Subject: Mobile manipulator for tray transport

Hello,

We equip electronics plants with automation. Our customers still carry small trays between stations by hand, on every shift. We want a mobile manipulator to do it: a driverless vehicle with a six-axis robot arm on top that lifts trays and sets them down. We expect to sell about 60 a year.

A loaded tray weighs 5 kg and stands on a foot of 136 x 127 mm. It is lifted from below. Our stands leave 160 mm of width and 40 mm of height free under it. A printed mark at each station shows where the tray is, to within ±2 mm. The tray's centre lies up to 600 mm beyond the vehicle's side, and its underside 750 to 1,000 mm above the floor. Some customers will fit tools of their own, up to 10 kg, so the arm must end in an ISO 9409-1-50-4-M6 flange.

On board we need a flat, clear field of 400 x 400 mm for our stands, no higher than 850 mm, so that people can load it too.

The vehicle may be at most 720 mm wide and 1,050 mm long over its bumpers, and 300 kg in all. It turns in narrow aisles, drives at 1.2 m/s or more, and crosses door strips up to 4 mm high. The halls are dry and their floors level. It must work four hours on a charge. Our 48 V docks press on two contacts, 44 mm apart and 100 mm above the floor.

People walk around it all day, so it must suit ISO 3691-4 and ISO 10218, and notice someone lying on the floor (200 mm high).

You have the usual machine builder's suppliers: machining, sheet metal and welding, foundries, plastics forming and moulding, printing, extrusions, rubber, electronics assembly and coating.

Kind regards

**Design reasoning**

**1. What the brief loads**

- Arm: 10 kg at the flange, or a 5 kg tray on a tool that holds it out in front of the flange.
- Vehicle: the same arm stretched out over one edge, without tipping.
- Running gear: 4 mm strips, with the drive wheels always pressed down.
- 60 a year means 60 to a few hundred of each piece. That suits sand castings, laser-cut sheet, turned parts and vacuum forming, and doesn't pay for moulding or die-casting tools.

**2. Turning in the aisle without losing grip**

Two driven wheels at mid-length turn the vehicle on the spot. Four mecanum wheels would also move it sideways, but they need four drives, and their small rollers take strips badly.

Four castors steady it. Six wheels on a rigid chassis would let a dip unload a drive wheel. So each drive wheel shares a rocker with a front castor. The pivot is 125 mm ahead of the wheel and 150 mm behind the castor, so the wheel gets about 150/275 = 55% of that rocker's load, and between 49 and 59% as the castor swivels. The rocker swings ±2.5°, which moves the wheel 125 x sin 2.5° = 5.5 mm.

The rear castors have no rocker. They hang on an 8 mm bridge that flexes over a strip. I estimate up to 3 kN on each at full speed, so the bridge is S355 where the rest of the chassis is S235.

Each gearmotor gives 43 N m steady. On a 200 mm wheel that is 430 N. At 860°/s the vehicle does 1.5 m/s.

**3. Where the arm stands**

In the middle of the deck, the arm's 260 mm base disc would leave about 250 mm of depth in front of it at 400 mm width. The field needs 400. I put the arm 205 mm behind the middle, which leaves about 455 mm.

The price is stability to the rear. The rear castors can swivel to 245 mm behind the middle. Vehicle and cabinet, about 210 kg, hold 210 x 9.81 x 0.245 = 505 N m if their centre of mass is at mid-length. The loaded arm pulls with about 190 N m. To the side the reserve is about the same, since the rear castors can swivel to 165 mm from the middle. The controller also keeps the shoulder's torque for acceleration under 150 N m.

**4. Three joint sizes, not one**

The upper arm is 520 mm and the forearm 376 mm. With the wrist turned outward the flange is 1.035 m from the shoulder.

| Axis | Needed | Motor x 100 x 0.75 | Brake x 100 |
|---|---|---|---|
| Shoulder (the base is the same size) | 102 (load) + 97 (links, 14.6 kg at 0.68 m) = 199 N m | 225 | 500 |
| Elbow | 51 + 31 = 82 N m | 105 | 200 |
| Wrists | about 25 N m, tray held out 333 mm | 37.5 | 60 |

The reducers permit mean torques of 281, 140 and 51 N m, so the motor is the limit each time. A large elbow would add 4.5 x 9.81 x 0.52 = 23 N m at the shoulder and use up nearly all of its margin of 26. Large wrists would overload it. A small elbow gives only 37.5 N m.

All six joints share one build: a hollow strain wave reducer with its own crossed roller bearing, a frameless motor, a spring-applied brake, two magnetic encoders and a driver board. The housings are A356, sand cast and milled. Milling these T shapes from solid would turn most of the metal into chips.

**5. Joining the links inside their own diameter**

An ordinary bolted flange would stand out beyond the barrel. Here, hexagon screws stand in each socket face. The next flange drops over their heads through keyholes, twists 8° or 10°, and is tightened from the side through a narrow gap. A key locks the seam, an acetal ring closes the gap and a rubber band covers the groove.

At the shoulder's peak of 333 N m the worst of ten M5 screws sees 4 x 333 / (10 x 0.13) = 1.0 kN, well under its preload.

The upper arm is a 114 x 4 tube in 6061. At its bored ends the stress is 333,000 / 33,400 = 10 N/mm², so stiffness and the joint's diameter set its size.

**6. Getting under the tray**

A gripper would need room beside the tray, and the brief frees the space below. Two prongs, 140 mm over both, slide in. Each is 30 x 5 mm. With half the tray on one tip, 115 mm out, the prong itself sags 24.5 x 115³ / (3 x 71,000 x 312) = 0.6 mm. The carrier behind it flexes too, so the whole sag is to be tested. 7075 gives the thin prongs strength against knocks.

The nest is 137 x 128 mm, with stops behind, lips at the tips and guides at the sides. With 0.5 mm of play each way and 3 mm lead-ins it catches a tray 3.5 mm off. A camera on a post looks down past the fork, through a cut-out in its carrier.

**7. A cabinet that carries the arm**

The skin is only 1.5 mm sheet, so a welded frame of 30 x 50 posts and 30 mm square rails takes the load. The arm's four M8 bolts pass through deck and rails. Steel sleeves in the rails keep them from crushing the 3 mm walls. The front panel is a locked door, with breakers and safety controller behind it.

**8. Seeing people all round**

A scanner at each end looks out 192 mm above the floor, under the 200 mm of a lying person. The nose is therefore 184 mm high. Two more scanners hang over the wheels and look out between shell and cabinet, at 242 mm. Contact edges and four stop buttons back them up. Every stop is controlled first, and then power is removed.

**9. Power and cables**

The docks are 48 V, so everything heavy runs on 48 V. The battery holds 48 x 30 = 1,440 Wh, or 360 W for four hours. It lifts out through a hatch. Supply and CAN run through the joints' hollow tubes. The camera's two cables run outside under ties, with loops at the joints.

**Making**

- Sand cast and milled: joint housings, elbow bend.
- Turned: flanges, motor cases, shafts, cable tubes, foot, tool end, adapter, wheel rims.
- Laser cut, bent or welded: chassis, frame, panels, brackets.
- Vacuum formed ABS: both vehicle shells.
- Sintered nylon: joint caps, hub caps.
- Bought: reducers, motors, brakes, encoders, gearmotors, castors, battery, scanners, controllers, camera.

**Assembly and service**

1. Weld and coat chassis, rockers and frame.
2. Fit castors, gearmotors and wheels, then drives and end scanners.
3. Slide on the shells, fit the bumpers, bolt down the top plate.
4. Bolt on the frame. Add battery, electrical plate, controller and computer, then door, deck, adapter, rear panel and side panels.
5. Build the arm from the foot outward, and close the caps last.
6. Fit the fork and camera, tie the cables and test the stop circuit.

For service, each cap comes off with three screws. Under it a red lever lifts the brake by hand, while a second person holds the link.

**Check against the brief**

| Target | Verdict |
|---|---|
| 720 x 1,050 mm | Met: 652 x 924 over the contact edges |
| 300 kg | About 250 kg estimated; to be weighed |
| Deck up to 850 mm, 400 x 400 free | Met: 770 mm, 400 x 455 |
| Tray 600 mm beyond the side, 750 to 1,000 high | Met at 600 mm: the straight arm reaches about 890. Trays close beside the vehicle and lower than its deck are to be tested. With the fork straight out, the tool plate strikes the deck if such a tray is nearer than about 270 mm, so an approach along the vehicle's side must be worked out first |
| 160 x 40 mm under the tray | Met: 140 wide, 30 high at the carrier's edge |
| ±2 mm | Nest catches 3.5 mm; camera and arm errors to be tested |
| 5 kg tray | Met: about 25 of 37.5 N m at the wrist |
| 10 kg, ISO flange | Met with the tool's centre of mass at the flange: 199 of 225 N m; further out, to be checked for each tool |
| 1.2 m/s | Met: 1.5 m/s |
| Narrow aisles | Met: turns on the spot within a circle of 924 mm, with the arm stowed and the fork turned in over the deck |
| 4 mm strips | To be tested; cross at 0.5 m/s or more. The castors are rated for 150 kg: their maker must confirm the 3 kN shocks, or stronger ones go in |
| Four hours | To be tested at 360 W average |
| Dock contacts | Met: 44 mm apart, 100 mm high |
| Person lying on the floor | Missed close beside the flanks, where the beams are at 242 mm, and ahead and behind while a door strip tilts the vehicle. Ahead and behind on a level floor to be tested: beams at 192 mm leave 8 mm, which a tilt of 0.2° uses up at 2.3 m |
| ISO 3691-4, ISO 10218 | ISO 3691-4 missed as drawn, until low beams see a lying person. The rest, and ISO 10218, to be assessed on the first machine |

One weak spot I don't accept: the flank scanners look over a lying person, and the end scanners don't see close beside the flanks. On a 4 mm strip the end beams rise too. The front castors or drive wheels lift the rockers' pivots by about 2 mm, 400 mm ahead of the rear castors. That tilts the vehicle by 0.3°, and the front beam passes 200 mm about 1 m from its scanner. The rear castors lift the tail by the full 4 mm, or 0.6°, and the rear beam passes 200 mm after about 0.3 m.

Before the vehicle is released for building, low beams must cover both flanks as well as the ends, and stay under 200 mm when a door strip tilts it. Still to be worked out are where scanners can look along the flanks past the wheels, how low all the beams must lie for the length of their fields, and how nose, brackets and shells make way for them. The model doesn't have this change yet: it still has the flank beams at 242 mm and the end beams at 192 mm.

Weak spots still open:
- The joints have no torque sensors or hard stops. Stops or safety-rated axis limits must be added before release.
- The camera post meets the wrist at about 130° of the last axis, and the upper arm can meet the deck. The controller must keep clear of both, by limits that are set and proven before anyone works near the arm.
- Picking from the deck row nearest the arm is still to be tried. Its poses must be worked out first, with fork and camera post on.

design.py (build123d, millimetres) builds the pieces and their assembly, and ends with product, the parts list, where each made piece names the folder of its shop programs. Part 1 of 5:

FILE: design.py
"""Mobile manipulator: a six-axis arm with a tray fork and a camera, on a cabinet, on a differential-drive vehicle."""

import math
from functools import cache
from types import SimpleNamespace as Sizes

from build123d import *


# ---- Threads and fits
PITCH = {3: 0.5, 4: 0.7, 5: 0.8, 6: 1, 8: 1.25, 10: 1.5, 12: 1.75, 20: 1.5}
CLEAR = {3: 3.4, 4: 4.5, 5: 5.5, 6: 6.6, 8: 9, 10: 11, 12: 13.5}
CAP_HEAD = {3: 5.5, 4: 7, 5: 8.5, 6: 10, 8: 13, 10: 16}
BUTTON_HEAD = {3: 5.7, 4: 7.6, 5: 9.5, 6: 10.5, 8: 14}
COUNTERBORE = {3: 6, 4: 8, 5: 10, 6: 11, 8: 14, 10: 18}
HEX_HEAD = {3: (5.5, 2), 4: (7, 2.8), 5: (8, 3.5)}  # across flats, height
NUT = {8: (13, 6.8, 9.2), 10: (16, 8.4, 11.4), 12: (18, 10.8, 14.4)}  # across flats, height of the hexagon, whole height
CAPTIVE_WASHER = {3: (6, 0.5), 4: (8, 0.5), 5: (9, 1)}  # hardened, small series: outside, thickness
WASHER = {5: (5.3, 10, 1), 6: (6.4, 12, 1.6), 8: (8.4, 16, 1.6), 10: (10.5, 20, 2), 12: (13, 24, 2.5)}
CLINCH = {4: (5.4, 7.9, 2), 5: (6.4, 8.7, 2), 6: (8.7, 11, 4)}  # shank, body, height
RIVET_NUT = {5: (7, 10, 13.5, 6), 6: (9, 12, 15, 7)}  # body, countersunk head, length, thread
SHOULDER_SCREW = {12: Sizes(head=18, high=8, socket=4.9, thread=10, tail=16, neck=7.91, neck_l=3, grams=93),  # ISO 7379
                  16: Sizes(head=24, high=10, socket=6.6, thread=12, tail=18, neck=9.57, neck_l=4, grams=171)}
SUNK_HEAD = 2.24  # ISO 10642 head, in thread diameters
RUN_OUT = 2.5  # pitches drilled beyond a blind thread
LEAD = 0.5  # lead-in chamfer
SPIGOT_PLAY = 0.06
BEARING_PRESS = 0.012  # m5, ground
BEARING_SLIP = 0.03  # the outer ring finds its own place, and is then held by retaining compound
BOND_GAP = 0.06
SLIP = 0.03  # off a shaft that slides into a reamed or ground bore

# ---- Arm: distances between the axes, and the pose in degrees from standing straight up
ARM_Y = 205
UPPER_ARM = 520
FOREARM = 376
TOOL_REACH = 94
POSE = (5, -7.5, 72.5, 25, 0, 0)
AXIS_RANGE = 175
RATIO = 100
GEAR_EFFICIENCY = 0.75
PAYLOAD = 10  # at the flange, the tool included
TRAY_LOAD = 5  # on the fork, whose nest lies 230 off the flange's axis
BUS_VOLTS = 48

# ---- Joint modules. z runs from the coupling face to the cap
DRIVER = Sizes(name="Driver board", d=104, hole=20, notch=(22, 9), motor_r=40, encoder_x=-36, tie_x=-13,
               inner=-27, outer=28, pitch=11, entry=5, lug_holes=(4.3, 3.2), inner_can=(-33, 16), outer_can=(38, -16))  # inner, outer: where the supply wires end, in ring lugs
WRIST_DRIVER = Sizes(name="Wrist driver board", d=74, hole=14, notch=(16, 6), motor_r=26, encoder_x=-23.5, tie_x=-9.5,
                     inner=-14, outer=29, pitch=3.5, entry=2.5, lug_holes=(), inner_can=(-14, -12), outer_can=(26, -10))  # inner, outer: faces of the screw terminals
WRIST_OUTLET = (-20.5, -16)  # on the driver board: face of the fused terminal from which the elbow feeds the wrists
TOOL_PLUG = Sizes(x=6, y=-15.5, pitch=3.96, entry=4.5, crimp=7, loop=(16, 3), can=(-11, -5))  # JST VH on the tool board, after a loop that lets it be plugged in
CAN_WIRE, CAN_PLUG, CAN_ARCH = 1, 6.5, 10.5  # JST GH, upright: the wire, and the heights of the plug and of the arch over it
BUS_TIE = Sizes(w=2.5, t=1, hole=3, pitch=9.2, head=4.5)  # through two holes in a driver board
WIRE_GRIP = Sizes(l=10, squeeze=0.4)  # a rubber sleeve in the cable tube's mouth; the bus twists between it and the tie
LARGE = Sizes(
    name="Large", d=150, wall=5, branch_d=147, axis=94, reach=88, branch_t=12, branch_thread=14, rim=171, top=190, ring_t=11,
    plate_d=144, plate_t=6, gap=12, pilot=100, bolt=5, bolts=10, bolt_l=16, peg_l=12, pcd=130, start=0, twist=8, keyhole=10, key_l=18,
    gear=32, gear_d=142, gear_t=11, gear_pcd=132, gear_bolt=5, gear_bolts=12, gear_bolt_l=25, body=115, depth=32.5, rise=25,
    out_d=97, out_pcd=72, out_bolt_l=16, hollow=36, shaft=44, in_d=54, in_pcd=45, in_bolt=4, in_bolts=6, in_bolt_l=12, in_z=39.5,
    stator=115, stack=25, coils=6.5, air=87, rotor_bore=72, land=2.8, slots=24, poles=28, torque=3, rpm=2600, lead=5.5,
    case_d=123, case_t=4, case_end=10, bearing="6805", journal=25, race=37, race_w=7, tail=24, shaft_bore=19.5, tube=18, tube_bore=15, tube_flange=36, tube_pcd=26,
    brake_d=78, brake_l=24, brake_nm=5, code_d=56, column_pcd=88, columns=(30, 10, 20), lead_r=48, board=DRIVER, wire=3,
    gear_nm=281, peak=333, speed=150, grams=Sizes(gear=(2900, 900, 400), motor=(700, 220, 367), brake=(420, 60, 9)))
MEDIUM = Sizes(
    name="Medium", d=120, wall=4.5, branch_d=117, axis=72, reach=72, branch_t=10, branch_thread=12, rim=134, top=147, ring_t=9,
    plate_d=114, plate_t=5, gap=9.5, pilot=76, bolt=4, bolts=10, bolt_l=12, peg_l=10, pcd=101, start=0, twist=8, keyhole=8.5, key_l=16,
    gear=25, gear_d=110, gear_t=9, gear_pcd=102, gear_bolt=4, gear_bolts=12, gear_bolt_l=20, body=90, depth=27.5, rise=21,
    out_d=76, out_pcd=57, out_bolt_l=12, hollow=29, shaft=35, in_d=42, in_pcd=35.5, in_bolt=3, in_bolts=6, in_bolt_l=10, in_z=32.5,
    stator=85, stack=13, coils=5.5, air=63, rotor_bore=51, land=2.2, slots=18, poles=20, torque=1.4, rpm=2600, lead=4,
    case_d=95, case_t=3.5, case_end=9, bearing="6805", journal=25, race=37, race_w=7, tail=24, shaft_bore=19.5, tube=18, tube_bore=15, tube_flange=36, tube_pcd=26,
    brake_d=72, brake_l=16, brake_nm=2, code_d=56, column_pcd=88, columns=(20, 10, 15), lead_r=37, board=DRIVER, wire=2,
    gear_nm=140, peak=157, speed=150, grams=Sizes(gear=(1350, 420, 200), motor=(232, 100, 120), brake=(250, 40, 5)))
SMALL = Sizes(
    name="Small", d=86, wall=4, branch_d=84, axis=56, reach=46.5, branch_t=8, branch_thread=11, rim=105, top=128, ring_t=7,
    plate_d=82, plate_t=4, gap=7.5, pilot=54, bolt=3, bolts=8, bolt_l=10, peg_l=8, pcd=72, start=22.5, twist=10, keyhole=6.8, key_l=10,
    gear=17, gear_d=80, gear_t=7, gear_pcd=74, gear_bolt=3, gear_bolts=8, gear_bolt_l=16, body=64, depth=28.5, rise=20,
    out_d=54, out_pcd=40, out_bolt_l=10, hollow=19, shaft=24, in_d=32, in_pcd=25.5, in_bolt=3, in_bolts=4, in_bolt_l=10, in_z=33.5,
    stator=60, stack=10, coils=4.5, air=43, rotor_bore=33, land=1.8, slots=18, poles=20, torque=0.5, rpm=3200, lead=3,
    case_d=68, case_t=3, case_end=7, bearing="6803", journal=17, race=26, race_w=5, tail=16, shaft_bore=13, tube=12, tube_bore=9.5, tube_flange=30, tube_pcd=20,
    brake_d=48, brake_l=11, brake_nm=0.6, code_d=38, column_pcd=62, columns=(15, 10, 10), lead_r=25, board=WRIST_DRIVER, wire=2,
    gear_nm=51, peak=54, speed=180, grams=Sizes(gear=(640, 200, 100), motor=(96, 42, 54), brake=(85, 15, 3)))
SPIGOT = 2  # a flange's spigot in the branch, and the band's step on it
KEY_W = 4  # a parallel key, DIN 6885 B, lies in each seam, half in the flange and half in the socket
KEY_SUNK = 0.5
RING_PLAY = 0.3  # the slide ring lies loose between the band and the next piece
BAND_STRETCH = 1
OUT_RECESS = 1.5  # the reducer's output in its flange
CAP_SLANT = 13
CAP_WALL = 2.5
CAP_EDGE = 4
CAP_BEAD = 2.5
CAP_SKIRT = 2.3
CAP_FLOOR = 3  # under a cap screw
GASKET_T, GASKET_SQUEEZE = 3, 1  # closed-cell foam; the cap's bosses stop on the columns
SEAL_WASHER = 0.5
BLEND = 3
INDEX_HOLE = Sizes(d=4, deep=3, back=6)  # the zero mark beside a band; the small branches are too short for one
BOARD_T = 1.6
BRAKE_LUG = 2
BRAKE_LEVER = Sizes(angle=215, span=14, t=2.5, foot=8, rise=3, clear=3)  # over the low side of the housing's rim, where a finger reaches it with the cap off
CODE_T, CODE_GAP = 4.5, 0.5  # the motor's code ring; both rings are set to their gap with a shim
ENCODER = Sizes(track=2, hub=4.5, hub_h=8.5, screw_z=6.3, play=2, window=(7, 14))  # hub and play: from the bore
SET_SCREW_ANGLE = 195  # over the low side of the housing's rim, beside a column
COLUMN = 3
STUD = {3: 6, 5: 8}  # of a hexagon standoff
COLUMN_STUD = STUD[COLUMN]
COLUMN_START = 60
TUBE_STEP = 0.5  # the cable tube's shank is this much under its pilot
TUBE_FLANGE = Sizes(t=2.5, bolt=3, bolts=4, bolt_l=8)
TAIL_FLAT = 0.6  # drives the brake hub
TUBE_MOUTH = -SPIGOT - TUBE_FLANGE.t
LEAD_HOLE = 6
LEAD_ANGLES = Sizes(motor=120, encoder=180, brake=240)
for size in (LARGE, MEDIUM, SMALL):  # the stack along the axis
    size.out_z = size.plate_t - 0.5
    size.seat_z = size.out_z + size.rise
    size.ring_z = size.seat_z + size.case_t
    size.input_z = size.seat_z + size.in_z
    size.stack_z = size.input_z + 3
    size.wall_z = size.stack_z + size.stack + size.coils + 1.5
    size.rear_z = size.wall_z + size.case_end
    size.reader_z = size.rear_z + BRAKE_LUG + size.columns[0]
    size.board_z = size.reader_z + BOARD_T + size.columns[1]
    size.boss_z = size.board_z + BOARD_T + size.columns[2]
    size.tube_z = size.reader_z + ENCODER.hub_h
    size.in_bolt_z = size.input_z + size.in_bolt_l - 1.5 * size.in_bolt
    size.tube_seat = size.tube - TUBE_STEP
    size.rated = min(size.torque * RATIO * GEAR_EFFICIENCY, size.gear_nm)  # the motor's steady torque at the joint
    size.kt = math.sqrt(3) / 2 * BUS_VOLTS / (size.rpm * math.pi / 30)  # N m for each ampere of a sine's crest
    size.amps = math.ceil(size.peak / (RATIO * GEAR_EFFICIENCY * size.kt))
    size.key_angle = size.start + 180 + (360 / size.bolts - size.twist) / 2
    size.key_r = size.plate_d / 2 - KEY_SUNK - size.key_l  # the key's inner end

# ---- Links
FOOT = Sizes(d=205, h=84, flange=22, shoulder=32, hollow=131, ledge=18, bolt=10, pcd=180, seat=14, plug_z=50, plug=20, plug_l=52, plug_base=16, plug_seat=30, plug_flat=71)
ADAPTER = Sizes(d=260, t=18, boss=3, bolt=8, seat=9)
ARM_DOWEL = Sizes(d=8, lengths=(40, 24), deep=14)  # the long one pins the adapter to the deck and clocks the foot; the short one is pressed into the deck, down to the arm rail
DOWEL_SLOT = Sizes(l=10, w=ARM_DOWEL.d + 0.05)  # in the adapter, along the line of the dowels: the short one clocks it by the flanks alone
UPPER_TUBE = Sizes(d=114, wall=4, seat=106.8, lap=30, pin_angle=270)  # seat: bored in both ends
FORE_TUBE = Sizes(d=80, wall=3, seat=74.8, lap=25, pin_angle=180)
TUBE_PIN = Sizes(d=4, l=8, deep=10)  # through tube and spigot, so that the axes at a link's ends cure parallel
TUBE_BOND = 0.2  # bond line on the diameter
END_FLARE = {"Large": 36, "Medium": 20, "Small": 15}  # from the coupling face to the tube
BEND = Sizes(rise=72, offset=56, wall=4.5, collar=8)
BEND_ROWS = [((59, -10), (-53, -29)), ((60, -12), (-24, -63)), ((62, -13.5), (20, -88))]  # throat and back of each section
TOOL_END = Sizes(h=TOOL_REACH - SMALL.axis, body=29, floor=24, socket_z=13, socket=10, socket_seat=16, socket_flat=41, board_d=50, board_pcd=40, column=5)
ISO_FLANGE = Sizes(d=63, bore=31.5, bore_h=6, pcd=50, bolt=6, thread=8.5, dowel=6, dowel_h=7)  # ISO 9409-1-50-4-M6
UPPER_SPAN = UPPER_ARM - LARGE.reach - MEDIUM.reach
FORE_SPAN = FOREARM - BEND.rise - SMALL.reach
TIE = Sizes(w=4.8, t=1.3, eye=17)
UPPER_TIES, FORE_TIES = (56, 332), (24,)  # along each link
UPPER_TIE_ANGLE, FORE_TIE_ANGLE = 180, 160
PAIR_TIE = Sizes(w=TIE.w, t=TIE.t, eye=(12, 5.8), head=5)  # round the camera's two cables
PAIR_TIES = (2, 6, 28, 34)  # nodes of their route

# ---- Tool. z = 0 is the arm's flange; the fork points to -y
TOOL_PLATE = Sizes(w=140, front=-70, back=52, top=-8, bottom=-24, spigot=4, seat=-9, dowel_h=10)
CARRIER = Sizes(front=-175, back=-12, t=5, bolts=[(x, y) for x in (-50, 50) for y in (-56, -26)])
PRONG = Sizes(x=55, w=30, front=-305, back=-105, t=5, bolts=(-148, -120))
RISER = Sizes(l=70, t=8)
SIGHT = Sizes(half=38, back=-102, bay=(-26, 2), bay_back=-76)  # the carrier is cut away under the camera
NEST = Sizes(l=137, seat=4, lead=3)  # takes a tray, or its foot, of 136 x 127 between stops, tip lips and side guides
TRAY_STOP_T = 16
TRAY_BLOCK = Sizes(w=26, l=24, t=12, lip=4, pitch=14, tip=-290, side=-228)
POST = Sizes(x=30, y=-86, w=20, h=242, slot=6, lip=1.8, room=11, deep=6.1, thread=15)  # 20 x 20 profile, slot 6
POST_FOOT = Sizes(x0=6, x1=70, l=28, bolt_x=62, thread=13)
POST_ANGLE = Sizes(t=3, r=4, w=18, up=42, out=20, bolt_z=(16, 33), bolt_x=53, thread=9)
CAMERA = Sizes(x=-2, w=34, deep=23, z0=194, z1=262, bolt_x=10, bolt_z=(208, 226), plug_x=8.5, plug_l=58)
CAMERA_TRIM = Sizes(key=(7, 6), key_pitch=11, key_z=231, proud=0.8, slant=14, screw=4, screw_at=(-17, 226))  # two keys in front; the cover's slanted flanks, each with a screw
CAMERA_BRACKET = Sizes(t=3, r=4, x0=-20, cheek=-66, z0=184, z1=234, tab=172, bolt_z=(196, 222), cheek_z=212, spare_y=-73, spacer=8)

# ---- Cabinet
CABINET = Sizes(half=310, side=263, corner=(262, 342), bow_angle=36, bow_r=425, z0=256, deck_z=760, deck_t=10, skin=1.5, bend_r=2)
PANEL_Z = (CABINET.z0 + 1, CABINET.deck_z - 2)
PANEL_FLANGE_X = 277
PANEL_BOLT_Z = (335, 650)  # of the rear panel
DOOR = Sizes(axis=(-315, -266.5), hinge_z=(275, 675), gap=2.5, flange_x=298, swing=218.1)  # the front panel opens to the left, until it lies against the side panel
HINGE = Sizes(leaf=30, h=25, t=2, knuckle=9, pin=5, pin_l=18, play=0.1)  # each half of a lift-off hinge
LOCK = Sizes(z=705, d=16, flats=13.5, head=19, head_h=2, l=25, barrel=11, slot=(1.6, 7), square=6.3, cam=30, cam_w=13, cam_t=2, play=0.2, turn=90)
KEEPER = Sizes(t=6, w=10, drop=25, past=8)  # the cam hooks behind it
CATCH = Sizes(along=-15, l=46, w=14, h=13, holes=35, foot=4)  # a magnet keeps the door's lower corner from rattling
SIDE_BOLT_Y, SIDE_BOLT_Z = 224, (357, 688)
VENT = Sizes(l=48, w=3, z=308, pitch=55.5, count=7)
BUTTON = Sizes(d=16, head=20)
WINDOW = Sizes(w=210, h=160, z=563, lap=10, pane=2, foil=0.3)
SERVICE = Sizes(z=700, stop=30, power=-18, reset=-9, release=9, isolator_z=580)  # on the rear panel's bow, by angle
ISOLATOR = Sizes(d=30, plate=56, plate_t=4, deep=50, handle=(50, 12, 22))
BAFFLE = Sizes(x=250, t=8, squeeze=1)  # foam between electrical plate and side panels, so that the fans draw through the vents
BASE_T = 6
FRAME_POST = Sizes(w=30, l=50, wall=3, r=4)
RAIL = Sizes(w=30, wall=3, r=4)
SLEEVE = Sizes(d=14, bore=9, hole=14.2, chamfer=2)  # through a rail, so that the arm's bolts clamp solid steel
ARM_RAIL_X = 84
DECK_OPENING = Sizes(x=-198, y=118, w=100, l=62, r=6)
GROMMET = Sizes(t=3, lap=10, pair=(-206.5, 111), pair_d=16, arm=(-165, 104), arm_d=13)  # under the opening
DECK_BOLT = Sizes(end_x=255, mid_x=225, plate_y=-187, screen_y=-287, screen_x=137)
ELECTRICAL = Sizes(y=-160, flange=-208, half=270, rib=25, t=2, rail_z=430, rail_l=460, rail_bolts=5, rail_pitch=110, fan_x=180, fan_z=670)
SCREEN_BRACKET = Sizes(y=-381, back=-272, z0=505, half=160, t=2, vesa=75, lead_hole=36)  # VESA 75
FAN = Sizes(w=80, t=25, pitch=71.5, bore=76, guard=1, slot=6, slots=8, slot_pitch=9)
WAY = Sizes(x=225, low=335, high=530, d=40, bore=33, rim=44, lip=2, l=10, barb=0.6)  # snap bushes in the electrical plate
CABLE_HOLE = Sizes(x=0, y=-245, d=60, clear=62, tube=59, bore=55.6, rim=70, lip=3, l=21)  # with its bush
HATCH = (280, 186, 10)  # over the battery, in top plate and base plate: width, length, corner
BASE_BOLT = Sizes(d=8, x=240, y=110)
POST_X = CABINET.half - CABINET.skin - FRAME_POST.w / 2
POST_Y = CABINET.side - FRAME_POST.l / 2
RAIL_Y = CABINET.side - RAIL.w / 2
DECK_TOP = CABINET.deck_z + CABINET.deck_t
ADAPTER_BOLTS = [(x * s, y) for x, y in ((ARM_RAIL_X, -ARM_RAIL_X), (111, RAIL_Y - ARM_Y)) for s in (-1, 1)]

# ---- Vehicle. Its front is -y
HULL = Sizes(half=312, side=274, corner=(267, 339), nose=448, z0=25, top=232, wall=3, round=8, draft=2, seam=-38, seam_gap=2, opening=62)
FRONT_HULL = Sizes(nose_z=184, level=-290, facet_z=137, facet=24, crease=((-250, 176), (-100, 212)), end=HULL.seam - HULL.seam_gap / 2)  # its top is level so far back, under the scanner's beam
REAR_HULL = Sizes(nose_z=HULL.top, level=None, facet_z=181, facet=24, crease=((-250, 218), (-100, 218)), end=-HULL.seam - HULL.seam_gap / 2)
FENDER = Sizes(r=130, proud=4, draft=1, flat=1.2, arch=110)  # flat: trimmed off its foot, for the shell to lie on
ARCH_DEPTH = 22
FASCIA = Sizes(t=2, z0=70, z1=176, angle=44, bevel=(52, 38))
STOP = Sizes(angle=36, z=126, d=16, head=30, collar=44)
LAMP = Sizes(angle=41.6, z=130, d=8)
PORT = Sizes(w=90, h=25, z=100, deep=25, face=2, play=1, bolt=45, window=(84, 19), contacts=[(-22, 0), (22, 0)], contact=(34, 15))  # depth camera in front, charging contacts behind
GAP_COVER = Sizes(inset=50, back=-200, t=2, notch=84, bend_r=60)
BUMPER = Sizes(end=140, rail_t=2, rail_top=53, z0=24, z1=50, deep=12, round=5, bolt_z=30, bolt_y=190, bolt_angles=(-36, -12, 12, 36))
EDGE_LEAD = Sizes(angle=-8, z=44, d=6)  # the contact edge's lead goes in through rail and shell
FLANK_BOLT = Sizes(y=140, z=62, d=4, l=10)
SHELL_TAB = Sizes(t=10, w=12, top=72)  # on the floor plate, behind each of these screws
FLOOR = Sizes(t=10, inset=3.5, slot_x=206, slot_y=105, castor_hole=148, edge_thread=12.5)
TOP_PLATE = Sizes(t=8, half=280, front=-290, back=290, corner=45)
PILLAR = Sizes(d=40, x=160, y=170, bolt=10, thread=20)
WHEEL = Sizes(d=200, rim=170, w=50, x=260, web=(15, 25), well=152, bolt=8, pcd=52, pilot=30, cap_t=3, cap_seat=5, cap_boss=(80, 1.5))
GEARMOTOR = Sizes(flange=118, flange_t=10, pcd=104, bolts=8, pilot=90, nose=43, gear_l=42, frame=80, length=185, out=70)
ROCKER = Sizes(x=224, t=15, hub=66, pivot=(-125, 120), stop_arm=40, swing=2.5, pin=16, boss=35, boss_l=55, bush=22, bush_l=14, bush_flange=2, stop=12, shoulder=80)
LUG = Sizes(t=10, y0=-187, y1=-108, top=146, play=0.5)
CASTOR = Sizes(d=75, w=25, h=100, plate=(77, 67), plate_t=2.5, holes=(61.5, 51.5), trail=30, hub=32, race=50, race_h=9, x=195, front=-275, rear=275)
CASTOR_PAD = Sizes(t=12, w=76, x0=153)
BRIDGE = Sizes(t=8, half=277, w=70, r=18)  # it flexes as the rear castors cross a sill
SENSOR_BRACKET = Sizes(t=3, w=100, foot=-374, shelf=-290, top=125, bolt_x=34, bolt_y=-392, driver_hole=10, lead_hole=(28, 14))
SCANNER = Sizes(y=-338, w=84, body=40, hood=76, h=95, bolt=34, beam=67)  # one at each end, its beam under the 200 of a lying person (ISO 3691-4)
FLANK_SCANNER = Sizes(x=254, y=HULL.seam, column=50, hole=80, notch=84, bay=110, field=82)  # one hangs over each wheel, and looks out between shell and cabinet
SCAN_SLOT = (480, 20)  # in the rear shell
BEAM_Z = SENSOR_BRACKET.top + SCANNER.beam
TOP_PLATE.z = CABINET.z0 - BASE_T - TOP_PLATE.t
LUG_X = (ROCKER.x - ROCKER.bush_flange - LUG.play - LUG.t, ROCKER.x + ROCKER.boss_l + ROCKER.bush_flange + LUG.play)
FLOOR_TOP = HULL.z0 + FLOOR.t
AXLE_Z = WHEEL.d / 2
BOW_SAG = HULL.nose - HULL.corner[1]
BOW_R = (HULL.corner[0] ** 2 + BOW_SAG**2) / (2 * BOW_SAG)
BOW_Y = BOW_R - HULL.nose

# ---- Bought units on feet: place, body, distance between the feet
FOOT_T = 3
SOCKET_ROW = 0.7  # of a case's height
BATTERY = Sizes(at=(0, 148), turn=0, box=(270, 140, 180), holes=(220, 158), handle=(130, 20, 45), grip=10, plug_x=-100, plug=(40, 30, 12))
WHEEL_DRIVE = Sizes(at=(-72, -130), turn=0, box=(124, 100, 70), holes=(90, 118))
NAVIGATOR = Sizes(at=(72, -130), turn=0, box=(124, 100, 55), holes=(90, 118))
RADIO = Sizes(at=(245, 155), turn=0, box=(56, 90, 32), holes=(68, 68))
ARM_CONTROLLER = Sizes(at=(0, -45), turn=90, box=(150, 390, 250), holes=(110, 408), way_out=0)  # ahead of the hatch, its sockets toward the side panels
COMPUTER = Sizes(at=(0, 315), turn=90, box=(120, 200, 70), holes=(90, 218), way_out=-190)  # behind the hatch
RAIL_DEVICES = {  # on 35 mm top-hat rail: width, height, depth
    "Main breaker": (36, 85, 70), "Contactor": (45, 80, 88), "Precharge relay": (22.5, 85, 70), "Safety controller": (90, 99, 110), "Control breaker": (17.5, 85, 70),
    "Converter": (40, 125, 113), "Network switch": (30, 115, 70), "Terminal block": (62, 60, 48), "End clamp": (9.5, 50, 35)}
RAIL_ROW = ["End clamp", "Main breaker", "Contactor", "Contactor", "Precharge relay", "Safety controller", "Control breaker",
            "End clamp", "Converter", "End clamp", "Network switch", "Terminal block", "End clamp"]  # packed tight; two of the clamps leave air beside the converter
RAIL_WIDTHS = [RAIL_DEVICES[name][0] for name in RAIL_ROW]
RAIL_X = [sum(RAIL_WIDTHS[:k]) + (w - sum(RAIL_WIDTHS)) / 2 for k, w in enumerate(RAIL_WIDTHS)]


# ---- Modelling helpers
UP = (Align.CENTER, Align.CENTER, Align.MIN)
DOWN = (Align.CENTER, Align.CENTER, Align.MAX)
CENTRE = [(0, 0)]
sin, cos, tan = (lambda a: math.sin(math.radians(a))), (lambda a: math.cos(math.radians(a))), (lambda a: math.tan(math.radians(a)))


def circle_of(pcd, count, start=0):
    return [(pcd / 2 * cos(start + k * 360 / count), pcd / 2 * sin(start + k * 360 / count)) for k in range(count)]


def corners_of(a, b, at=(0, 0)):
    return [(at[0] + i * a / 2, at[1] + j * b / 2) for i, j in ((1, 1), (-1, 1), (-1, -1), (1, -1))]


def facing_up(z):
    return Plane.XY.offset(z)


def facing_down(z):
    """Keeps x, and turns y round."""
    return Plane((0, 0, z), (1, 0, 0), (0, 0, -1))


def flipped(spots):
    return [(x, -y) for x, y in spots]


def outline(points, plane=Plane.XY):
    """A polygon. A third number chamfers that corner, or rounds it if negative."""
    area = sum(a[0] * b[1] - a[1] * b[0] for a, b in zip(points, points[1:] + points[:1]))
    with BuildSketch(plane) as sketch:
        Polygon(*[p[:2] for p in (points if area > 0 else points[::-1])], align=None)
        for x, y, *edge in points:
            if edge and edge[0]:
                corner = sketch.vertices().sort_by_distance((x, y, 0))[0]
                chamfer(corner, edge[0]) if edge[0] > 0 else fillet(corner, -edge[0])
    return sketch.sketch


def section(points):
    """Half of a round piece, as (radius, z)."""
    return outline(points, Plane.XZ)


def sleeve(outer, inner, z0, z1, edge=0):
    return section([(inner / 2, z0, edge), (outer / 2, z0, edge), (outer / 2, z1, edge), (inner / 2, z1, edge)])


def inset(points, by):
    """An anticlockwise path, moved to its left; rounded corners stay concentric."""
    ways = [(Vector(*b[:2]) - Vector(*a[:2])).normalized() for a, b in zip(points, points[1:])]
    lefts = [Vector(-w.Y, w.X) for w in ways]
    moved = []
    for k, (x, y, *edge) in enumerate(points):
        a, b = lefts[max(k - 1, 0)], lefts[min(k, len(lefts) - 1)]
        shift = (a + b) * (by / (1 + a.dot(b)))
        moved.append((x + shift.X, y + shift.Y, *[min(e + by, -0.5) for e in edge]))
    return moved


def strip(path, t, plane=Plane.XY):
    """The edge of a bent sheet: path is its outer face, with the outer radii; the metal lies to the left."""
    return outline(path + inset(path, t)[::-1], plane)


def drill(plane, spots, d, depth):
    with Locations(*[plane.location * Pos(*spot) for spot in spots]):
        Cylinder(d / 2, depth, align=DOWN, mode=Mode.SUBTRACT)


def tap(plane, spots, d, depth):
    drill(plane, spots, d - PITCH[d], depth + RUN_OUT * PITCH[d])
    drill(plane, spots, d, depth)


def sunk_hole(plane, spots, d, mouth, depth):
    drill(plane, spots, d, depth)
    with Locations(*[plane.location * Pos(*spot) for spot in spots]):
        Cone(0, mouth / 2, mouth / 2, align=DOWN, mode=Mode.SUBTRACT)


def countersink(plane, spots, d, depth):
    sunk_hole(plane, spots, CLEAR[d], SUNK_HEAD * d, depth)


def rivet_nut_seat(plane, spots, d, wall):
    sunk_hole(plane, spots, *RIVET_NUT[d][:2], wall)


def block(x0, x1, y0, y1, z0, z1, mode=Mode.ADD):
    with Locations((x0, y0, z0)):
        Box(x1 - x0, y1 - y0, z1 - z0, align=Align.MIN, mode=mode)


# ---- Couplings: screws stand in a socket face and lock in the keyholes of the next flange
def coupling_spots(s):
    return circle_of(s.pcd, s.bolts, s.start)


def peg_angle(s):
    return s.start + 180 / s.bolts


def socket_spots(s):
    return coupling_spots(s) + circle_of(s.pcd, 1, peg_angle(s))


def keyholes(s):
    with BuildSketch() as sketch:
        for k in range(s.bolts):
            SlotArc(CenterArc((0, 0), s.pcd / 2, s.start + k * 360 / s.bolts, -s.twist), s.bolt + 0.2)
        with Locations(*circle_of(s.pcd, s.bolts, s.start - s.twist)):
            Circle(s.keyhole / 2)
        SlotArc(CenterArc((0, 0), s.pcd / 2, peg_angle(s), -s.twist), s.bolt + 0.2)  # for the locating screw
    return sketch.sketch


def key_slot(s, start):
    """From this radius out through the rim."""
    with BuildSketch() as sketch:
        with PolarLocations((start + s.plate_d / 2) / 2, 1, s.key_angle):
            SlotCenterToCenter(s.plate_d / 2 - start, KEY_W)
    return sketch.sketch


def cut_keyholes(s):
    extrude(keyholes(s), s.plate_t, mode=Mode.SUBTRACT)
    extrude(key_slot(s, s.key_r), KEY_W / 2, mode=Mode.SUBTRACT)


def cut_screw_ring(s, plane):
    tap(plane, socket_spots(s), s.bolt, s.branch_thread)
    extrude(plane.location * key_slot(s, s.pilot / 2 - KEY_W), -KEY_W / 2, mode=Mode.SUBTRACT)


def make_key(length):
    with BuildPart() as key:
        Box(length, KEY_W - SLIP, KEY_W - SLIP, align=(Align.MIN, Align.CENTER, Align.CENTER))
        chamfer(key.faces().sort_by(Axis.X)[0].edges(), 0.3)
    return key.part


def keyhole_plate(s, bore, edge=0):
    """The half section from the spigot to the back of the keyhole plate."""
    spigot = (s.pilot - SPIGOT_PLAY) / 2
    return [(bore / 2, -SPIGOT, LEAD), (spigot, -SPIGOT, LEAD), (spigot, 0), (s.plate_d / 2, 0, LEAD), (s.plate_d / 2, s.plate_t, edge)]


def socket_face(s, z):
    """The half section of a turned socket, from its bore to the band's step."""
    return [(s.pilot / 2, z, LEAD), (s.plate_d / 2, z, LEAD), (s.plate_d / 2, z - SPIGOT), (s.branch_d / 2, z - SPIGOT)]


def cut_socket(s, plane):
    """Band step, pilot bore and screw ring in a cast face."""
    revolve(plane.location * sleeve(s.branch_d + 2, s.plate_d, -SPIGOT, 1), Axis(plane.origin, plane.z_dir), mode=Mode.SUBTRACT)
    bore = section([(0, 0), (s.pilot / 2 + LEAD, 0), (s.pilot / 2, -LEAD), (s.pilot / 2, -s.branch_t - 1), (0, -s.branch_t - 1)])
    revolve(plane.location * bore, Axis(plane.origin, plane.z_dir), mode=Mode.SUBTRACT)
    cut_screw_ring(s, plane)


def branch_plane(s):
    return Plane((s.reach, 0, s.axis), (0, 1, 0), (1, 0, 0))


def rim_plane(s):
    """The slanted face under the cap, highest at the branch."""
    return Plane((0, 0, s.rim - s.d / 2 * tan(CAP_SLANT)), (cos(CAP_SLANT), 0, sin(CAP_SLANT)), (-sin(CAP_SLANT), 0, cos(CAP_SLANT)))


def gear_spots(s):
    return circle_of(s.gear_pcd, s.gear_bolts, 180 / s.gear_bolts)


def output_spots(s):
    return circle_of(s.out_pcd, s.gear_bolts)


def input_spots(s):
    return circle_of(s.in_pcd, s.in_bolts)


def column_spots(s):
    return circle_of(s.column_pcd, 3, COLUMN_START)


def tube_spots(s):
    return circle_of(s.tube_pcd, TUBE_FLANGE.bolts, 45)


def tie_spots(s):
    return [(s.board.tie_x, side * BUS_TIE.pitch / 2) for side in (-1, 1)]


# ---- Joint modules
def housing_skin(s, more=0):
    """Barrel and branch, blended; more lengthens all three ends."""
    with BuildPart() as skin:
        with Locations(Location((0, 0, s.gap - more), (0, 0, 180))):
            Cylinder(s.d / 2, s.rim - s.gap + 2 * more + 10, align=UP)
        with BuildSketch(branch_plane(s).offset(more + 10)):
            Circle(s.branch_d / 2)
        extrude(amount=-s.reach - more - 10)
        fillet([e for e in skin.edges() if e.geom_type not in (GeomType.LINE, GeomType.CIRCLE)], BLEND)
        split(bisect_by=rim_plane(s).offset(more), keep=Keep.BOTTOM)
        split(bisect_by=branch_plane(s).offset(more), keep=Keep.BOTTOM)
    return skin.part


def housing_room(s, stock=0, more=0):
    """What the core leaves, less the stock on the seats."""
    pocket, bore, back, inside = s.gear_d / 2 + 0.2 - stock, s.case_d / 2 + 0.1 - stock, s.ring_z + s.ring_t, s.d / 2 - s.wall
    with BuildPart() as room:
        with BuildSketch(branch_plane(s).offset(-s.branch_t)):
            Circle(s.branch_d / 2 - s.wall)
        extrude(amount=s.branch_t - s.reach)
        split(bisect_by=facing_up(back), keep=Keep.TOP)
        revolve(section([(0, s.gap - more), (pocket, s.gap - more), (pocket, s.ring_z - stock, -stock), (bore, s.ring_z - stock, 0 if stock else LEAD), (bore, back),
                         (inside, back), (inside, s.rim + more + 1), (0, s.rim + more + 1)]), Axis.Z)
    return room.part


def index_plane(s):
    return Plane((s.reach - INDEX_HOLE.back, 0, s.axis + s.branch_d / 2))


def make_housing(s):
    with BuildPart() as housing:
        add(housing_skin(s))
        add(housing_room(s), mode=Mode.SUBTRACT)
        cut_socket(s, branch_plane(s))
        drill(facing_down(s.ring_z), gear_spots(s), s.gear_bolt, s.ring_t)
        if s is not SMALL:
            drill(index_plane(s), CENTRE, INDEX_HOLE.d, INDEX_HOLE.deep)
    return housing.part


def make_cap(s):
    r, seat = s.d / 2, rim_plane(s).offset(GASKET_T - GASKET_SQUEEZE)
    low = seat.origin.Z - r
    with BuildPart() as bead:
        with Locations((0, 0, low)):
            Cylinder(r + CAP_BEAD, s.top, align=UP)
        split(bisect_by=seat.offset(CAP_BEAD), keep=Keep.BOTTOM)
        split(bisect_by=seat.offset(GASKET_SQUEEZE - GASKET_T - CAP_SKIRT), keep=Keep.TOP)
        fillet(bead.edges().filter_by(GeomType.ELLIPSE), 1.2)
    with BuildPart() as barrel_end:
        with Locations((0, 0, low)):
            Cylinder(r + 0.6, s.top, align=UP)
        split(bisect_by=seat, keep=Keep.BOTTOM)
    with BuildPart() as cap:
        revolve(section([(0, low), (r, low), (r, s.top - CAP_EDGE - 1, -4), (r - 1.5 * CAP_EDGE, s.top, -4), (0, s.top)]), Axis.Z)
        split(bisect_by=seat, keep=Keep.TOP)
        add(bead.part)
        add(barrel_end.part, mode=Mode.SUBTRACT)
        revolve(section([(0, low), (r - CAP_WALL - 0.5, low), (r - CAP_WALL - 0.5, s.top - CAP_WALL, CAP_EDGE), (0, s.top - CAP_WALL)]), Axis.Z, mode=Mode.SUBTRACT)
        with Locations(*[(x, y, s.boss_z) for x, y in column_spots(s)]):
            Cylinder(5.5, s.top - s.boss_z - 1, align=UP)
        drill(facing_up(s.top), column_spots(s), 7.5, s.top - s.boss_z - CAP_FLOOR)
        drill(facing_up(s.top), column_spots(s), CLEAR[COLUMN], s.top - s.boss_z)
    return cap.part


def make_gasket(s):
    with BuildPart() as gasket:
        with BuildSketch():
            Ellipse(s.d / 2 / cos(CAP_SLANT), s.d / 2)
            Ellipse((s.d / 2 - s.wall) / cos(CAP_SLANT), s.d / 2 - s.wall, mode=Mode.SUBTRACT)
        extrude(amount=GASKET_T)
    return gasket.part


def output_flange_section(s):
    hub, recess, back = s.out_d / 2 + 3, (s.out_d + SPIGOT_PLAY) / 2, s.out_z + OUT_RECESS
    return section(keyhole_plate(s, s.tube, 0.3) + [(hub, s.plate_t), (hub, back), (recess, back, 0.3), (recess, s.out_z), (s.tube / 2, s.out_z)])


def make_output_flange(s):
    with BuildPart() as flange:
        revolve(output_flange_section(s), Axis.Z)
        cut_keyholes(s)
        drill(facing_up(s.out_z), output_spots(s), CLEAR[s.gear_bolt], s.out_z + SPIGOT)
        drill(facing_up(s.out_z), tube_spots(s), TUBE_FLANGE.bolt, s.out_z + SPIGOT)
    return flange.part


def cable_tube_section(s):
    """Its flange, pilot and shank are turned in one chucking, so that the code ring on its free end runs true."""
    pilot, shank, bore, rim = (s.tube - SLIP) / 2, (s.tube_seat - SLIP) / 2, s.tube_bore / 2, s.tube_flange / 2
    return section([(bore, TUBE_MOUTH, LEAD), (rim, TUBE_MOUTH, 0.3), (rim, -SPIGOT), (pilot, -SPIGOT), (pilot, s.out_z - 1), (shank, s.out_z), (shank, s.tube_z, 0.3), (bore, s.tube_z, 0.3)])


def make_cable_tube(s):
    with BuildPart() as tube:
        revolve(cable_tube_section(s), Axis.Z)
        countersink(facing_down(TUBE_MOUTH), tube_spots(s), TUBE_FLANGE.bolt, TUBE_FLANGE.t)
    return tube.part


def wire_grip_sizes(s):
    """Outside and bore, before it is pushed into the tube."""
    return s.tube_bore + WIRE_GRIP.squeeze, 2 * s.wire


def make_wire_grip(s):
    with BuildPart() as grip:
        revolve(sleeve(*wire_grip_sizes(s), 0, WIRE_GRIP.l), Axis.Z)
    return grip.part


def make_bus_tie(wire):
    """Drawn tight over the bus; z = 0 is the board's top."""
    t, half, top = BUS_TIE.t, (BUS_TIE.pitch - BUS_TIE.t) / 2, wire / 2 + math.sqrt(wire * CAN_WIRE) + CAN_WIRE / 2
    side = [(half, -BOARD_T), (half, wire - 1.8), (CAN_WIRE, top)]
    eye = outline(side + [(-y, z) for y, z in side[::-1]])
    with BuildPart() as tie:
        with BuildSketch(Plane.YZ):
            offset(eye, t)
            with Locations((half + t / 2, wire)):
                Rectangle(BUS_TIE.head, 3.5)
            add(eye, mode=Mode.SUBTRACT)
        extrude(amount=BUS_TIE.w / 2, both=True)
    return tie.part


def motor_case_section(s):
    pilot, seat, room, race = (s.body + 0.04) / 2, (s.stator + BOND_GAP) / 2, s.stator / 2 - s.land + 0.5, (s.race + BEARING_SLIP) / 2
    steps = [(pilot, s.seat_z + s.depth + 0.5), (seat, s.seat_z + s.depth + 0.5, LEAD)] if s.body > s.stator else []
    if not steps:
        pilot = seat
    return section([(pilot, s.seat_z, LEAD), (s.gear_d / 2, s.seat_z, 0.3), (s.gear_d / 2, s.ring_z, LEAD + 0.3), (s.case_d / 2, s.ring_z), (s.case_d / 2, s.rear_z, LEAD),
                    (s.race / 2 - 1.5, s.rear_z, 0.3), (s.race / 2 - 1.5, s.wall_z + s.race_w + 0.3), (race, s.wall_z + s.race_w + 0.3), (race, s.wall_z, LEAD),
                    (room, s.wall_z), (room, s.stack_z + s.stack), (seat, s.stack_z + s.stack), *steps[::-1]])


def make_motor_case(s):
    with BuildPart() as case:
        revolve(motor_case_section(s), Axis.Z)
        drill(facing_up(s.ring_z), gear_spots(s), CLEAR[s.gear_bolt], s.case_t)
        tap(facing_up(s.rear_z), column_spots(s), COLUMN, COLUMN_STUD - 0.5)
        drill(facing_up(s.rear_z), lead_spot(s), LEAD_HOLE, s.case_end)
    return case.part


def lead_spot(s):
    """Where the motor's leads leave its case, between two columns."""
    return circle_of(2 * s.lead_r, 1, LEAD_ANGLES.motor)


def rotor_shaft_section(s, stock=0):
    """stock: left on the journal's diameter for grinding."""
    hub, socket, journal, tail = (s.rotor_bore - BOND_GAP) / 2, (s.in_d + 0.04) / 2, (s.journal + BEARING_PRESS + stock) / 2, (s.tail - BOND_GAP) / 2
    front, end, shoulder = s.input_z - 3, s.reader_z - CODE_GAP, s.journal / 2 + 1
    return section([(socket, front, 0.3), (hub + 2, front, 0.3), (hub + 2, s.stack_z - 2), (hub, s.stack_z - 2), (hub, s.stack_z + s.stack + 2, LEAD), (shoulder, s.stack_z + s.stack + 2),
                    (shoulder, s.wall_z), (journal, s.wall_z), (journal, s.rear_z + 1, 0.2), (tail, s.rear_z + 1), (tail, end, 0.3), (s.shaft_bore / 2, end), (s.shaft_bore / 2, s.input_z), (socket, s.input_z)])


def make_rotor_shaft(s):
    top = s.stack_z + s.stack + 2
    with BuildPart() as shaft:
        revolve(rotor_shaft_section(s), Axis.Z)
        drill(facing_up(top), input_spots(s), CLEAR[s.in_bolt], top - s.input_z)
        drill(facing_up(top), input_spots(s), COUNTERBORE[s.in_bolt], top - s.in_bolt_z)
        block(-s.tail / 2, s.tail / 2, s.tail / 2 - TAIL_FLAT, s.tail, s.rear_z + 1, s.reader_z, Mode.SUBTRACT)
    return shaft.part


def slide_ring_section(s):
    bore, z0, z1 = (s.plate_d + RING_PLAY) / 2, s.plate_t - 2, s.gap - 0.3
    return section([(bore, z0), (s.d / 2, z0), (s.d / 2, z1, 0.3), (bore, z1, 0.3)])


def make_slide_ring(s):
    with BuildPart() as ring:
        revolve(slide_ring_section(s), Axis.Z)
    return ring.part


def make_band(s):
    with BuildPart() as band:
        revolve(sleeve(s.d + 1, s.plate_d - BAND_STRETCH, -SPIGOT, s.plate_t - 2), Axis.Z)
    return band.part


def make_driver_board(s):
    width, depth = s.board.notch
    with BuildPart() as board:
        with BuildSketch():
            Circle(s.board.d / 2)
            Circle(s.board.hole / 2, mode=Mode.SUBTRACT)
            with Locations((s.board.d / 2, 0)):
                RectangleRounded(2 * depth, width, 2, mode=Mode.SUBTRACT)
            with Locations(*column_spots(s)):
                Circle(1.6, mode=Mode.SUBTRACT)
            with Locations(*tie_spots(s)):
                Circle(BUS_TIE.hole / 2, mode=Mode.SUBTRACT)
            for side, d in zip((-1, 1), s.board.lug_holes):
                with Locations(*[(x, side * s.board.pitch / 2) for x in (s.board.inner, s.board.outer)]):
                    Circle(d / 2, mode=Mode.SUBTRACT)
        extrude(amount=BOARD_T)
    return board.part


# ---- Bought parts of a joint
def make_reducer_case(s):
    bore, well, end = s.shaft / 2 + 0.4, s.out_d / 2 + 0.4, s.seat_z + s.depth
    with BuildPart() as case:
        revolve(section([(well, s.out_z + 3), (s.body / 2, s.out_z + 3, 0.8), (s.body / 2, s.seat_z - s.gear_t), (s.gear_d / 2, s.seat_z - s.gear_t), (s.gear_d / 2, s.seat_z),
                         (s.body / 2, s.seat_z), (s.body / 2, end, 0.8), (bore, end), (bore, s.seat_z - 2), (well, s.seat_z - 2)]), Axis.Z)
        drill(facing_up(s.seat_z), gear_spots(s), s.gear_bolt + 0.5, s.gear_t)
    return case.part


def make_reducer_output(s):
    with BuildPart() as output:
        revolve(sleeve(s.out_d, s.shaft + 0.8, s.out_z, s.seat_z - 2.3, LEAD), Axis.Z)
        drill(facing_down(s.out_z), output_spots(s), s.gear_bolt, 2.2 * s.gear_bolt)
    return output.part


def make_reducer_input(s):
    collar = s.seat_z + s.depth + 0.4
    with BuildPart() as shaft:
        revolve(section([(s.hollow / 2, s.out_z + 1), (s.shaft / 2, s.out_z + 1), (s.shaft / 2, collar), (s.in_d / 2, collar), (s.in_d / 2, s.input_z, LEAD), (s.hollow / 2, s.input_z)]), Axis.Z)
        drill(facing_up(s.input_z), input_spots(s), s.in_bolt, 1.5 * s.in_bolt + 0.8)
    return shaft.part


def make_stator(s):
    with BuildPart() as stack:
        revolve(sleeve(s.stator, s.air, s.stack_z, s.stack_z + s.stack, 0.3), Axis.Z)
        with Locations((0, 0, s.stack_z)), PolarLocations(s.air / 2, s.slots):
            Box(2.4, 1.2, s.stack, align=UP, mode=Mode.SUBTRACT)
    return stack.part


def make_winding_head(s):
    with BuildPart() as head:
        revolve(sleeve(s.stator - 2 * s.land - 1, s.air + 2.6, 0, s.coils, 1.2), Axis.Z)
    return head.part


def make_rotor(s):
    outer = s.air - 1.2
    with BuildPart() as rotor:
        revolve(sleeve(outer, s.rotor_bore, s.stack_z - 2, s.stack_z + s.stack + 2, 0.3), Axis.Z)
        with Locations((0, 0, s.stack_z - 2)), PolarLocations(outer / 2, s.poles):
            Box(3, 0.5, s.stack + 4, align=UP, mode=Mode.SUBTRACT)
    return rotor.part


def make_bearing_ring(s, inner):
    between = s.journal + 0.32 * (s.race - s.journal)
    with BuildPart() as ring:
        revolve(sleeve(between, s.journal, 0, s.race_w, 0.3) if inner else sleeve(s.race, between + 0.2, 0, s.race_w, 0.3), Axis.Z)
    return ring.part


def make_brake_magnet(s):
    z, hub, disc = s.rear_z, s.tail / 2 + 3.5, s.brake_d / 2 - 3
    with BuildPart() as magnet:
        revolve(section([(hub, z), (s.brake_d / 2, z), (s.brake_d / 2, z + s.brake_l, LEAD), (hub, z + s.brake_l), (hub, z + 5.2), (disc, z + 5.2), (disc, z + 2.8), (hub, z + 2.8)]), Axis.Z)
        with Locations((0, 0, z)), PolarLocations(s.column_pcd / 2 - 3, 3, COLUMN_START):
            Box(13, 9, BRAKE_LUG, align=UP)
        drill(facing_up(z + BRAKE_LUG), column_spots(s), 3.2, BRAKE_LUG)
        drill(facing_up(z + s.brake_l), lead_spot(s), LEAD_HOLE + 2, s.brake_l)  # way for the motor's leads
    return magnet.part


def make_brake_lever(s):
    """The brake's hand release: pressed toward the motor, it draws the armature back, and springs home when let go."""
    b, r, top, tip = BRAKE_LEVER, s.brake_d / 2, s.rear_z + s.brake_l, s.d / 2 - s.wall - BRAKE_LEVER.clear
    with BuildPart() as lever:
        revolve(strip([(tip, top + b.rise + b.t), (r, top + b.rise + b.t, -b.t - 1), (r, top - b.foot)], b.t, Plane.XZ.rotated((0, 0, b.angle - b.span / 2))), Axis.Z, b.span)
    return lever.part

def make_brake_disc(s):
    z, hub, rim = s.rear_z, s.tail / 2 + 3, min(s.brake_d / 2 - 3.5, s.lead_r - LEAD_HOLE / 2 - 1.5)
    top = s.reader_z - CODE_GAP - CODE_T
    with BuildPart() as disc:
        revolve(section([(s.tail / 2, z + 1, 0.3), (hub, z + 1), (hub, z + 3), (rim, z + 3), (rim, z + 5), (hub, z + 5), (hub, top), (s.tail / 2, top)]), Axis.Z)
        block(-4, 4, s.tail / 2 - TAIL_FLAT + BOND_GAP / 2, s.tail / 2 + 1, z + 1, top)
    return disc.part


def set_screw_plane(r, z):
    """Faces out along +y, where the rotor shaft has its flat."""
    return Plane((0, r, z), (1, 0, 0), (0, 1, 0))


def make_motor_code_ring(s):
    with BuildPart() as ring:
        revolve(sleeve(s.code_d, s.tail, 0, CODE_T, 0.3), Axis.Z)
        drill(set_screw_plane(s.code_d / 2, CODE_T / 2), CENTRE, 3, s.code_d / 2)
    return ring.part


def make_output_code_ring(s):
    """The track on its hub; it touches nothing but the cable tube."""
    e, bore, low = ENCODER, s.tube_seat / 2, BOARD_T + CODE_GAP
    with BuildPart() as ring:
        revolve(section([(bore, low, 0.3), (s.code_d / 2, low), (s.code_d / 2, low + e.track), (bore + e.hub, low + e.track), (bore + e.hub, e.hub_h), (bore, e.hub_h)]), Axis.Z)
        drill(set_screw_plane(bore + e.hub, e.screw_z), CENTRE, 3, bore + e.hub)
    return ring.part


def make_encoder_reader(s):
    """It reads a ring on each face; a window gives the leads of the plug above it room to turn."""
    e, bore = ENCODER, s.tube_seat / 2
    with BuildPart() as reader:
        with BuildSketch():
            Circle(s.code_d / 2 + 2)
            with PolarLocations(s.column_pcd / 2 - 10, 3, COLUMN_START):
                SlotOverall(29, 9)
            with Locations((s.board.encoder_x, 0)):
                RectangleRounded(e.window[0] + 9, e.window[1] + 9, 3)
                RectangleRounded(*e.window, 1, mode=Mode.SUBTRACT)
            with Locations(*column_spots(s)):
                Circle(1.6, mode=Mode.SUBTRACT)
            Circle(bore + e.play, mode=Mode.SUBTRACT)
        extrude(amount=BOARD_T)
    return reader.part


# ---- Links
def foot_section():
    s, f = LARGE, FOOT
    return section([(f.hollow / 2, 0, LEAD), (f.d / 2, 0, LEAD), (f.d / 2, f.flange, -6), (s.branch_d / 2, f.shoulder, -6), *socket_face(s, f.h)[::-1],
                    (s.pilot / 2, f.h - f.ledge), (f.hollow / 2, f.h - f.ledge)])


FOOT_PLUG = Plane((-FOOT.plug_flat, 0, FOOT.plug_z), (0, -1, 0), (-1, 0, 0))
FOOT_BOLTS = circle_of(FOOT.pcd, 4, 45)
ARM_DOWELS = [(side * FOOT.pcd / 2, 0) for side in (1, -1)]


def make_foot():
    with BuildPart() as foot:
        revolve(foot_section(), Axis.Z)
        cut_screw_ring(LARGE, facing_up(FOOT.h))
        drill(facing_down(0), ARM_DOWELS[:1], ARM_DOWEL.d, ARM_DOWEL.deep)
        drill(facing_up(FOOT.shoulder), FOOT_BOLTS, CLEAR[FOOT.bolt], FOOT.shoulder)
        drill(facing_up(FOOT.shoulder + 5), FOOT_BOLTS, COUNTERBORE[FOOT.bolt] - 1, FOOT.shoulder + 5 - FOOT.seat)
        drill(FOOT_PLUG.offset(5), CENTRE, FOOT.plug_seat, 5)
        drill(FOOT_PLUG, CENTRE, FOOT.plug, 9)
    return foot.part


def adapter_section():
    a, boss = ADAPTER, (FOOT.hollow - 0.1) / 2
    return section([(0, 0), (a.d / 2, 0, LEAD), (a.d / 2, a.t, 1), (boss, a.t), (boss, a.t + a.boss, LEAD), (0, a.t + a.boss)])


def make_adapter():
    with BuildPart() as adapter:
        revolve(adapter_section(), Axis.Z)
        drill(facing_up(ADAPTER.t), FOOT_BOLTS, FOOT.bolt, ADAPTER.t)
        drill(facing_up(ADAPTER.t), ARM_DOWELS[:1], ARM_DOWEL.d, ADAPTER.t)
        with BuildSketch():
            with Locations(ARM_DOWELS[1]):
                SlotOverall(DOWEL_SLOT.l, DOWEL_SLOT.w)
        extrude(amount=ADAPTER.t, mode=Mode.SUBTRACT)
        drill(facing_up(ADAPTER.t), ADAPTER_BOLTS, CLEAR[ADAPTER.bolt], ADAPTER.t)
        drill(facing_up(ADAPTER.t), ADAPTER_BOLTS, COUNTERBORE[ADAPTER.bolt], ADAPTER.t - ADAPTER.seat)
    return adapter.part


def tube_of(s):
    return FORE_TUBE if s is SMALL else UPPER_TUBE


def pin_plane(tube):
    """Touches the tube where its pins go in; y runs along the tube."""
    a = tube.pin_angle
    return Plane((tube.d / 2 * cos(a), tube.d / 2 * sin(a), 0), (-sin(a), cos(a), 0), (cos(a), sin(a), 0))


def pin_spots(tube):
    return [(0, tube.lap / 2), (0, tube.l - tube.lap / 2)]


def end_neck(s):
    return s.pcd / 2 - s.keyhole / 2 - 1


def tube_end_section(s):
    tube, z = tube_of(s), END_FLARE[s.name]
    spigot, bore = (tube.seat - TUBE_BOND) / 2, s.pilot - 8
    flare = [(s.branch_d / 2, s.gap + 3, -3), (tube.d / 2, z - 6, -12)] if s is LARGE else [(s.branch_d / 2, s.gap + 3)]
    return section(keyhole_plate(s, bore) + [(end_neck(s), s.plate_t), (end_neck(s), s.gap), (s.branch_d / 2, s.gap), *flare, (tube.d / 2, z), (spigot, z), (spigot, z + tube.lap, 1),
                                             (spigot - 3.5, z + tube.lap, LEAD), (spigot - 3.5, z + 2), (bore / 2, z + 2 - (spigot - 3.5 - bore / 2) / 2)])


def make_tube_end(s):
    with BuildPart() as end:
        revolve(tube_end_section(s), Axis.Z)
        cut_keyholes(s)
        drill(pin_plane(tube_of(s)), [(0, END_FLARE[s.name] + tube_of(s).lap / 2)], TUBE_PIN.d, TUBE_PIN.deep)
    return end.part


UPPER_TUBE.l = UPPER_SPAN - END_FLARE["Large"] - END_FLARE["Medium"]
FORE_TUBE.l = FORE_SPAN - 2 * END_FLARE["Small"]


def arm_tube_section(tube):
    bore, seat, deep = tube.d / 2 - tube.wall, tube.seat / 2, tube.lap + 1
    return section([(seat, 0, LEAD), (tube.d / 2, 0), (tube.d / 2, tube.l), (seat, tube.l, LEAD), (seat, tube.l - deep), (bore, tube.l - deep - 1), (bore, deep + 1), (seat, deep)])


def make_arm_tube(tube):
    with BuildPart() as arm:
        revolve(arm_tube_section(tube), Axis.Z)
        drill(pin_plane(tube), pin_spots(tube), TUBE_PIN.d, TUBE_PIN.deep)
    return arm.part


BEND_EXIT = Plane((BEND.rise, 0, -BEND.offset), (0, 1, 0), (1, 0, 0))
BEND_INDEX = Plane((MEDIUM.branch_d / 2, 0, -INDEX_HOLE.back), (0, 1, 0), (1, 0, 0))


def bend_body(wall=0, more=0):
    """The elbow's sweep from the medium coupling down to the small one; with wall, the room in it."""
    big, small = MEDIUM.branch_d / 2, SMALL.branch_d / 2
    last = BEND.rise - BEND.collar
    rows = [((big, -BEND.collar), (-big, -BEND.collar)), *BEND_ROWS, ((last, small - BEND.offset), (last, -small - BEND.offset))]
    with BuildPart() as body:
        for throat, back in rows:
            a, b = Vector(throat[0], 0, throat[1]), Vector(back[0], 0, back[1])
            with BuildSketch(Plane((a + b) / 2, (a - b).normalized(), Vector(a.Z - b.Z, 0, b.X - a.X))):
                Circle((a - b).length / 2 - wall)
        loft()
        if wall:
            split(bisect_by=facing_up(-MEDIUM.branch_t), keep=Keep.BOTTOM)
        else:
            with BuildSketch(facing_up(more)):
                Circle(big)
            extrude(amount=-BEND.collar - more)
            with BuildSketch(BEND_EXIT.offset(more)):
                Circle(small)
            extrude(amount=-BEND.collar - more)
    return body.part


def make_elbow_bend():
    with BuildPart() as bend:
        add(bend_body())
        add(bend_body(BEND.wall), mode=Mode.SUBTRACT)
        cut_socket(MEDIUM, Plane.XY)
        cut_socket(SMALL, BEND_EXIT)
        drill(BEND_INDEX, CENTRE, INDEX_HOLE.d, INDEX_HOLE.deep)
    return bend.part


def tool_end_section():
    s, t, f = SMALL, TOOL_END, ISO_FLANGE
    return section([(0, -t.floor), (s.pilot / 2, -t.floor), *socket_face(s, 0), (s.branch_d / 2, -t.body, -2), (f.d / 2, -t.body - 2), (f.d / 2, -t.h, LEAD),
                    (f.bore / 2, -t.h, LEAD), (f.bore / 2, f.bore_h - t.h), (0, f.bore_h - t.h)])


TOOL_SOCKET = Plane((0, TOOL_END.socket_flat, -TOOL_END.socket_z), (-1, 0, 0), (0, 1, 0))
TOOL_BOLTS = circle_of(ISO_FLANGE.pcd, 4, 45)
TOOL_DOWEL = circle_of(ISO_FLANGE.pcd, 1, 90)
TOOL_BOARD_BOLTS = circle_of(TOOL_END.board_pcd, 2)


def make_tool_end():
    face = facing_down(-TOOL_END.h)
    with BuildPart() as end:
        revolve(tool_end_section(), Axis.Z)
        cut_screw_ring(SMALL, Plane.XY)
        tap(facing_up(-TOOL_END.floor), TOOL_BOARD_BOLTS, COLUMN, COLUMN_STUD + 1)
        tap(face, TOOL_BOLTS, ISO_FLANGE.bolt, ISO_FLANGE.thread)
        drill(face, flipped(TOOL_DOWEL), ISO_FLANGE.dowel, ISO_FLANGE.dowel_h)
        drill(face, flipped(TOOL_DOWEL), ISO_FLANGE.dowel - 0.2, ISO_FLANGE.dowel_h + 1)
        drill(TOOL_SOCKET.offset(2), CENTRE, TOOL_END.socket_seat, 2)
        drill(TOOL_SOCKET, CENTRE, TOOL_END.socket, 15)
    return end.part


def make_tool_board():
    with BuildPart() as board:
        Cylinder(TOOL_END.board_d / 2, BOARD_T, align=UP)
        drill(facing_up(BOARD_T), TOOL_BOARD_BOLTS, 3.2, BOARD_T)
    return board.part


def make_panel_socket(thread, length, flange, head, head_l):
    """A round connector that screws into a wall, with its plug or cap on."""
    with BuildPart() as socket:
        Cylinder(thread / 2, length, align=DOWN)
        with BuildSketch():
            RegularPolygon(flange / 2, 6, major_radius=False)
        extrude(amount=3)
        revolve(section([(0, 3), (head / 2, 3), (head / 2, head_l / 2, LEAD), (0.4 * head, head_l / 2), (0.4 * head, head_l, 1), (0, head_l)]), Axis.Z)
    return socket.part


def make_arm_socket():
    f = FOOT
    with BuildPart() as socket:
        Cylinder(f.plug / 2, 8, align=DOWN)
        Cylinder(f.plug_seat / 2 - 1, f.plug_base, align=UP)
        with BuildSketch(facing_up(f.plug_base)):
            RectangleRounded(f.plug_seat, f.plug_seat, 4)
        extrude(amount=LARGE.branch_d / 2 - f.plug_flat + 1 - f.plug_base)
        drill(facing_up(f.plug_base), CENTRE, f.plug, 8)
    return socket.part


def make_cable_tie(tube):
    """Round the tube and, at +x, round the two camera cables."""
    r = tube.d / 2
    with BuildPart() as tie:
        with BuildSketch():
            Circle(r + TIE.t)
            with Locations((r + TIE.eye / 2 - 2, 0)):
                Circle(TIE.eye / 2 + TIE.t)
                Circle(TIE.eye / 2, mode=Mode.SUBTRACT)
            with Locations((-r - 2, 0)):
                Rectangle(6, 7)
            Circle(r, mode=Mode.SUBTRACT)
        extrude(amount=TIE.w / 2, both=True)
    return tie.part


def make_pair_tie():
    t, (long, short) = PAIR_TIE.t, PAIR_TIE.eye
    with BuildPart() as tie:
        with BuildSketch():
            SlotOverall(long + 2 * t, short + 2 * t)
            with Locations((0, short / 2 + PAIR_TIE.head / 2)):
                Rectangle(PAIR_TIE.head, PAIR_TIE.head)
            SlotOverall(long, short, mode=Mode.SUBTRACT)
        extrude(amount=PAIR_TIE.w / 2, both=True)
    return tie.part


# ---- Tool
CARRIER_TOP = TOOL_PLATE.bottom
PRONG_Z = CARRIER_TOP + RISER.t
PRONG_BOLTS = [(0, y) for y in PRONG.bolts]
BLOCK_BOLTS = [(0, -TRAY_BLOCK.pitch / 2), (0, TRAY_BLOCK.pitch / 2)]
PRONG_THREADS = [(y, TRAY_BLOCK.tip) for _, y in BLOCK_BOLTS] + [(0, y + TRAY_BLOCK.side) for _, y in BLOCK_BOLTS]
LIP_FACE = TRAY_BLOCK.w / 2 - TRAY_BLOCK.lip
STOP_FACE = TRAY_BLOCK.tip - LIP_FACE + NEST.l
POST_BOLTS = [(POST.x, POST.y), (POST_FOOT.bolt_x, POST.y)]
CAMERA_BACK = POST.y - POST.w / 2 - CAMERA_BRACKET.t


def tool_plate_plan():
    p = TOOL_PLATE
    return outline([(-p.w / 2, p.front, 1), (p.w / 2, p.front, 1), (p.w / 2, p.back, 1), (-p.w / 2, p.back, 1)])
